Machine builders and maintenance fitters need a keyed shaft collar for 1 1/4 in drive shafts. It locates a bearing, sprocket or pulley along the shaft, or serves as an end stop. The key often runs on past the hub, so the collar has to sit over it. Hubs and bearings are usually in place already, and nothing may have to come off the shaft to fit or replace the collar. Fitters move it often, with inch hand tools and a torque wrench, and the ground shaft must stay unmarked.

It runs indoors behind the machine's guard, in dry air with some oil mist. It is a middle-priced catalogue item: buyers compare prices, but a collar that slips costs them a machine stop.

We are a general engineering firm with sawing, milling, turning, broaching, grinding, sheet work and welding. Outside suppliers offer castings, forgings, sintered parts, mouldings, heat treatment, finishes and standard hardware.

| Need | Target or limit |
|---|---|
| Yearly volume | 1,500 |
| Shaft | 31.75 mm, +0/-0.013 |
| Key | 6.35 mm square, ASME B17.1, half its height in the shaft |
| Axial load | works at 2 kN; no slip below 6 kN on a clean dry shaft |
| Drag torque from the neighbour | 50 N m, not relying on grip alone |
| Room along the shaft | 14 mm |
| Swept diameter, everything included | 65 mm |
| Mass, complete | 140 g |
| Run-out of the face against the neighbour | 0.1 mm |
| Speed | 1,500 rpm |
| Temperature | -20 to 120 °C |

---

## What the shaft asks for

Three needs shape the collar: it goes on from the side, it leaves no mark, and it holds 6 kN. I rate it at 6.4 kN for a small reserve. The key only carries torque; its slot is open along the shaft, so all the axial load rests on friction.

| Way of holding | Result |
|---|---|
| Solid ring with set screws | Marks the shaft; needs a free shaft end |
| Clamp ring with one split | Leaves no mark, but still needs a free shaft end |
| Two thin half rings with bolted ears | Goes on from the side. With a 5 mm wall, 1 mm clearance and 1/4 in hexagon heads 12.8 mm across corners, it sweeps 2 × (20.9 + 1 + 12.8) = 69 mm, over the 65 mm limit; socket heads on 5 mm ears would still sweep about 65 mm, with nothing to spare |
| Two thick halves with screws sunk in the wall | Goes on from the side and stays inside the limit: chosen |

The ring is 52.39 mm outside and 12.7 mm wide, with a 10.3 mm wall. The screw axes run mid-wall, 21.03 mm from the shaft's axis.

## How much screw fits in the wall

Each screw pulls both halves onto the shaft, so two screws of preload F give a friction load of 4 × F × friction. At a cautious 0.12, 6.4 kN needs 13.3 kN a screw.

| Screw | Result |
|---|---|
| No. 10-32 | 12.9 mm² at 643 MPa gives 8.3 kN, so the collar slips at 4.0 kN |
| 1/4-28 | 19.2 N m ÷ (0.2 × 6.35 mm) = 15.1 kN, so it slips at 7.3 kN: chosen |
| 5/16 in | Needs a counterbore of about 12.4 mm, which leaves 0.8 mm of wall each side even at the full 14 mm width |

The 1/4-28 screw has a stress area of 23.5 mm², so it carries 643 MPa, two thirds of its 965 MPa proof stress. The coarse 1/4-20 thread has only 20.5 mm².

Length comes next. The seats lie 6.35 mm above the shaft's axis and the saw cut takes 0.8 mm each side of it. A 5/8 in screw then has 8.1 mm of full thread engaged, 1.3 diameters. Its tip stops 0.5 mm before the tapped hole starts to break out of the rim. A 1/2 in screw would engage only 4.9 mm, and a 3/4 in screw would stick out through the rim.

## A gap that must never close

The shaft has to be the stop. If the split faces met first, more torque would add no grip. The 1.6 mm saw cut is far more than the bore's clearance can use up: the bore is 31.75 mm, toleranced +0.013/+0.05.

The key must not become a stop either. The keyway's floor is 18.98 mm from the axis, 0.25 mm above the key. Its width is 6.39 mm, so the half slips over the key by hand and the flanks still take torque.

The keyway sits midway between the splits. At a split its floor would reach 1.3 mm into a screw's clearance hole, whose inner edge is 17.66 mm from the axis.

## Heads: same way up, partly proud

Both screws enter from the keyed side, so all the holes are cut from one direction. Turning one screw round would balance the collar better but needs milling from both sides. With the centre of mass about 0.5 mm off the axis, the force at 1,500 rpm is 0.12 kg × 0.0005 m × 157² = 1.5 N, which the shaft won't notice.

The head corners stand 2.4 mm beyond the rim and sweep 57.1 mm. A rim large enough to bury them would add about 33 g and bring the collar to 153 g, over the limit.

## Steel that survives the seats

The 10 mm counterbore stays close round the 9.53 mm head, because the walls beside it carry the screw's pull up to the crown. The smallest radial section there is about 55 mm²: 15.1 kN ÷ 55 = 275 MPa, before any bending. The pull runs about 1.5 mm outside that section's centroid, so bending adds well over 200 MPa at the rim, even if the shaft bears evenly. The total of about 500 MPa is over the 415 MPa yield chosen below, so the ring must widen to the full 14 mm, which by the same rough sum brings it below 400 MPa. Above the keyway the ring still has about 88 mm².

Each head bears on 25.5 mm², which gives about 590 MPa. That rules out ordinary 6061 aluminium, whose seats would yield. I choose cold-drawn free-cutting steel, ordered to a yield of at least 415 MPa. That is more than standard: EN 10277 promises 11SMnPb30 only 305 MPa in bars of 40 to 63 mm. Before release the mill must confirm the 415 MPa, or a stronger steel must take its place. Steel on a steel shaft also keeps its grip as the temperature changes.

A 7.1 mm countersink in each seat clears the fillet under the head, which would otherwise ride on the edge of the 6.75 mm hole.

## One ring makes both halves

At 1,500 a year, dies for forging or sintering don't pay, and the bore, seats and threads would still need machining. Bar does.

| Piece | Count | Material | Process |
|---|---|---|---|
| Keyed half | 1 | 11SMnPb30, yield 415 MPa or more, black oxide and oil | Turned as a ring, broached, milled, sawn |
| Tapped half | 1 | Same ring | Same run, then tapped |
| Socket head cap screw, 1/4-28 × 5/8 in, ASTM A574 | 2 | Alloy steel 42CrMo4, blackened | Bought |

1. **Lathe.** Bore, rim and work face are turned in one chucking, so the face is square to the shaft. A round-bottomed groove, 0.87 mm wide and 0.14 mm deep, marks that face. It also shows which way round the halves belong.
2. **Broach.** The keyway runs right through, and the round bore guides the broach.
3. **Mill.** The counterbores come first, since a drill would skid on the sloping rim. Then come the clearance holes, whose drill point leaves a lead-in on the tapped half, the countersinks, the saw cut and the through threads. The saw stops in the facing stock, so the ring stays whole.
4. **Lathe.** Facing the back to width removes that stock and parts the halves.

Each pair stays wired together through blackening until its screws go in.

## Putting it together

Lay the tapped half with its split faces up. Set the keyed half over it, grooves on the same side, then run in both screws loosely. Try the collar on a keyed gauge shaft.

On the machine, the fitter takes the halves apart and closes them round the shaft and key. The screws are tightened in turn, keeping the gaps equal, to 19.2 N m, with a 3/16 in hexagon bit in the torque wrench.

## Check against the brief

| Target | Verdict |
|---|---|
| 1,500 a year, middle price | Process suits the volume; not costed |
| Shaft and key | Met: bore clearance 0.013 mm or more, key play 0.04 mm at the sides and 0.25 mm on top |
| Nothing comes off the shaft | Met: the halves close from the side |
| Shaft unmarked | To be tested: the keyed half presses with 30.2 kN ÷ (25.3 × 11.1 mm) = 108 MPa on average |
| No slip below 6 kN | 7.3 kN calculated; to be tested, as friction and preload both scatter |
| 50 N m drag | Met by calculation: friction holds 2 × 30.2 kN × 0.12 × 15.9 mm = 115 N m; the key alone would see 2.9 kN ÷ 39.7 mm² = 73 MPa, where even standard bar yields at 305 MPa |
| 14 mm along the shaft | Met: 12.7 mm; the 14 mm that the counterbore walls need just fits |
| 65 mm swept | Met: 57.1 mm over the heads |
| 140 g | Met: 13.8 cm³ of steel and two 6 g screws make 120 g; about 133 g once widened to 14 mm |
| Run-out 0.1 mm | To be tested on a clamped pair |
| 1,500 rpm | To be tested; the collar is not balanced |
| -20 to 120 °C | To be tested for grip after heat cycles |

Weak spots, the first three still open:
- The walls beside the counterbores are overloaded at the rim until the ring is widened to 14 mm.
- The seats are heavily loaded; I estimate they take about 700 MPa. Repeated tightening has to prove it.
- The wall outside each thread thins to about 0.2 mm at the screw's tip. The same tightening must show that it neither bulges nor cracks; if it does, the rim must grow.
- Oil in the bore lowers the grip, so the bore and the shaft must be wiped dry.
- The screws are not captive, and halves from different pairs don't mix.
- The oxide finish suits indoor use only.

design.py (build123d, millimetres) builds the pieces and their assembly, and ends with product, the parts list, where each made piece names the folder of its shop programs. Its other words: bodies: what moves as one, the first standing still; joints: a tree, each at 0 in the pose drawn; after: joints that move first; holds_by: the pair that keeps a setting, or hand, or load; stops: copies that meet at the end of a range; order: each copy with the way it comes from, and how far; show: about six seconds of the product at work; stands: false if it is held, hung or bolted down; mounted: what a wall, door or bench holds; comes_out: pulls right out; part_of: the larger machine; yearly: how many are made in a year; spec: the ratings, loads, sizes and flows of such a product.

FILE: design.py
"""Keyed two-piece clamp collar for a 1 1/4 in shaft. The shaft runs along y; the grooved work face looks to -y."""
from math import sqrt

from build123d import *


# Ring
BORE = (1 + 1 / 4) * IN  # for 1 1/4 in ground shafting
OUTSIDE = (2 + 1 / 16) * IN
WIDTH = 1 / 2 * IN
RADIUS = OUTSIDE / 2
WALL = (OUTSIDE - BORE) / 2
MID_WALL = RADIUS - WALL / 2
CHAMFER = 0.8  # rim and bore, on both faces
GAP = 1.6  # saw cut; it stays open on the shaft
GROOVE_D = 38.8  # marks the work face, which is turned in one chucking with the bore
GROOVE_R = 0.75  # round-bottomed, as a full-radius lathe tool leaves it
GROOVE_DEPTH = 0.14

# Keyway to ASME B17.1 class 1 for a 1/4 in square key, half of which stands in it
KEY = 1 / 4 * IN
KEY_SIDE_PLAY = 0.04  # the half slips over the key by hand
KEY_TOP_PLAY = 0.25  # the half bears on the shaft and never on the key
KEYWAY = KEY + KEY_SIDE_PLAY
KEY_FLOOR = sqrt(BORE**2 - KEY**2) / 2 + KEY / 2 + KEY_TOP_PLAY

# Socket head cap screw to ASME B18.3, 1/4-28 UNF
THREAD = 1 / 4 * IN
PITCH = IN / 28
SCREW_LENGTH = 5 / 8 * IN  # ends just inside the rim
TIP_CHAMFER = 0.6
HEAD_D = 3 / 8 * IN
HEAD_HEIGHT = 1 / 4 * IN
HEAD_ROUND = 0.6
HEAD_CHAMFER = 0.2
NECK_FILLET = 0.35  # under the head, out to the standard's 0.278 in
SOCKET = 3 / 16 * IN  # across flats
SOCKET_MOUTH = 6.2
SOCKET_ANGLE = 20
SOCKET_DEPTH = 0.12 * IN
KNURLS = 48
KNURL_START = 0.7
KNURL_HEIGHT = 4.3
KNURL_DEPTH = 0.15

# Screw holes
SCREW_X = (-MID_WALL, MID_WALL)
SEAT = 1 / 4 * IN  # counterbore floor above the shaft's axis
COUNTERBORE = 10  # close round the head, as its walls carry the pull of the screw
CLEARANCE = 17 / 64 * IN  # ASME B18.2.8 close fit
DRILL_POINT = 140  # the clearance drill's point leaves a lead-in on the tapped holes
COUNTERSINK = 7.1  # in the seat, clears the fillet under an ASME B18.3 head
COUNTERSINK_ANGLE = 90
THREAD_END = sqrt(RADIUS**2 - MID_WALL**2)  # below the shaft's axis, where a tapped hole's axis leaves the rim


def half_ring(side):
    """The turned ring above (1) or below (-1) the saw cut."""
    with BuildPart() as ring:
        with BuildSketch() as section:
            with Locations((MID_WALL, 0)):
                Rectangle(WALL, WIDTH)
            chamfer(section.vertices(), CHAMFER)
            with Locations((GROOVE_D / 2, -WIDTH / 2 + GROOVE_DEPTH - GROOVE_R)):  # the back face is plain
                Circle(GROOVE_R, mode=Mode.SUBTRACT)
        revolve(axis=Axis.Y)
        split(bisect_by=Plane((0, 0, side * GAP / 2), z_dir=(0, 0, side)))
    return ring.part


def make_keyed_half():
    with BuildPart() as half:
        add(half_ring(1))
        # Keyway
        with BuildSketch(Plane.XZ):
            Rectangle(KEYWAY, KEY_FLOOR, align=(Align.CENTER, Align.MIN))
        extrude(amount=WIDTH / 2, both=True, mode=Mode.SUBTRACT)
        # Screw seats; the counterbores break out of the rim
        with Locations([(x, 0, RADIUS) for x in SCREW_X]):
            CounterBoreHole(CLEARANCE / 2, COUNTERBORE / 2, RADIUS - SEAT)
        with Locations([(x, 0, SEAT) for x in SCREW_X]):
            CounterSinkHole(CLEARANCE / 2, COUNTERSINK / 2, counter_sink_angle=COUNTERSINK_ANGLE)
    return half.part


def make_tapped_half():
    with BuildPart() as half:
        add(half_ring(-1))
        # 1/4-28 UNF-2B to ASME B1.1, through to the rim
        with Locations([(x, 0, -GAP / 2) for x in SCREW_X]):
            CounterSinkHole(THREAD / 2, CLEARANCE / 2, counter_sink_angle=DRILL_POINT)
    return half.part


def make_screw():
    with BuildPart() as screw:
        # Head
        with BuildSketch():
            Circle(HEAD_D / 2)
        extrude(amount=HEAD_HEIGHT)
        fillet(screw.edges().sort_by(Axis.Z)[-1], HEAD_ROUND)
        chamfer(screw.edges().sort_by(Axis.Z)[0], HEAD_CHAMFER)
        # Shank
        with BuildSketch():
            Circle(THREAD / 2)
        extrude(amount=-SCREW_LENGTH)
        chamfer(screw.edges().sort_by(Axis.Z)[0], TIP_CHAMFER)
        fillet(screw.edges().filter_by_position(Axis.Z, 0, 0).sort_by(SortBy.RADIUS)[0], NECK_FILLET)
        # Straight knurl
        with BuildSketch(Plane.XY.offset(KNURL_START)):
            with PolarLocations(HEAD_D / 2, KNURLS):
                RegularPolygon(KNURL_DEPTH, 4)
        extrude(amount=KNURL_HEIGHT, mode=Mode.SUBTRACT)
        # Hexagon socket with a chamfered mouth
        top = Plane.XY.offset(HEAD_HEIGHT)
        with BuildSketch(top):
            RegularPolygon(SOCKET / 2, 6, major_radius=False)
        extrude(amount=-SOCKET_DEPTH, mode=Mode.SUBTRACT)
        with Locations(top):
            Cone(0, SOCKET_MOUTH / 2, SOCKET_MOUTH / 2, align=(Align.CENTER, Align.CENTER, Align.MAX), mode=Mode.SUBTRACT)
    return screw.part


if __name__ == "__main__":
    screw = make_screw()
    assembly = Compound(children=[
        Location((0, 0, RADIUS)) * make_tapped_half(),  # Tapped half-1
        Location((0, 0, RADIUS)) * make_keyed_half(),  # Keyed half-1
        *[Location((x, 0, RADIUS + SEAT), (0, 0, SOCKET_ANGLE)) * screw for x in SCREW_X],  # Screw
    ])

STEEL = "free-cutting steel 11SMnPb30"
BAR_YIELD = 415  # MPa at least: the bar is ordered to this, as the seats and counterbore walls need it
ENGAGED = SCREW_LENGTH - SEAT - GAP / 2  # how far a screw reaches into the tapped half
HALVES = ["Tapped half-1", "Keyed half-1"]
SCREWS = ("left screw", "right screw")
TURN = 360 / PITCH  # degrees of a screw for 1 mm
OPEN, SQUEEZE = 6, 0.2
AXIAL_LOAD = 6400  # N, the least at which it may slip on a clean dry shaft; it works at a third of that
SEATING_TORQUE = 19.2  # N m on each screw

product = {
    "name": "Keyed two-piece shaft collar, 1 1/4 in bore",
    "yearly": 1500,
    "part_of": "keyed drive shaft",
    "stands": False,
    "mounted": ["Tapped half-1"],  # on the user's shaft; the keyed half is held by the screws
    "pieces": {
        "Tapped half": {"folder": "tapped_half", "material": STEEL, "finish": "blackened steel",
                        "threads": [{"male": False, "d": THREAD, "pitch": PITCH, "from": [x, 0, -GAP / 2],
                                     "to": [x, 0, -THREAD_END]} for x in SCREW_X]},
        "Keyed half": {"folder": "keyed_half", "material": STEEL, "finish": "blackened steel"},
        "Screw": {"bought": "socket head cap screw ASME B18.3 1/4-28 UNF x 5/8 in, ASTM A574",
                  "material": "alloy steel 42CrMo4", "finish": "blackened steel", "grams": 6,
                  "threads": [{"male": True, "d": THREAD, "pitch": PITCH, "from": [0, 0, 0], "to": [0, 0, -SCREW_LENGTH]}]},
    },
    "bodies": {"tapped half": ["Tapped half-1"], "keyed half": ["Keyed half-1"],
               "left screw": ["Screw-1"], "right screw": ["Screw-2"]},
    "joints": [
        # The heads push the keyed half down as the screws go in; "after" moves it first
        *[{"name": name, "type": "screw", "on": "tapped half", "moves": name, "at": [x, 0, RADIUS], "axis": [0, 0, 1],
           "pitch": PITCH, "range": [-GAP * TURN, ENGAGED * TURN], "after": {"clamp": -GAP}, "comes_out": True}
          for name, x in zip(SCREWS, SCREW_X)],
        # At 0 both screws hold the keyed half against the shaft; with no shaft it sinks to its stop
        {"name": "clamp", "type": "slide", "on": "tapped half", "moves": "keyed half", "at": [0, 0, RADIUS], "axis": [0, 0, 1],
         "range": [-GAP, ENGAGED], "after": dict.fromkeys(SCREWS, ENGAGED * TURN), "comes_out": True,
         "holds_by": ["Screw-1", "Keyed half-1"]},
    ],
    "stops": [{"joint": "clamp", "at": -GAP, "between": ["Keyed half-1", "Tapped half-1"]}],
    "order": [{"put": ["Tapped half-1"]},
              {"put": ["Keyed half-1"], "from": [0, 0, 1], "travel": RADIUS},
              # The screws are turned in over their last ten pitches
              {"put": ["Screw-1", "Screw-2"], "from": [0, 0, 1], "travel": RADIUS + SCREW_LENGTH}],
    "show": [{"move": dict.fromkeys(SCREWS, OPEN * TURN), "seconds": 2},
             {"move": {"clamp": OPEN}, "seconds": 0.8},
             {"move": {"clamp": -SQUEEZE, **dict.fromkeys(SCREWS, -SQUEEZE * TURN)}, "seconds": 2.6},
             {"move": {"clamp": 0, **dict.fromkeys(SCREWS, 0)}, "seconds": 0.6}],
    "spec": {"size": [OUTSIDE, WIDTH, OUTSIDE], "grams": 120,
             "mates": [["Keyed half-1", "keyed hub 1 1/4 in", [0, -WIDTH / 2, RADIUS], [0, -1, 0]]],
             "loads": [*[{"on": half, "newtons": AXIAL_LOAD / 2, "way": [0, 1, 0]} for half in HALVES],
                       *[{"joint": name, "newton_metres": SEATING_TORQUE} for name in SCREWS]]},
}
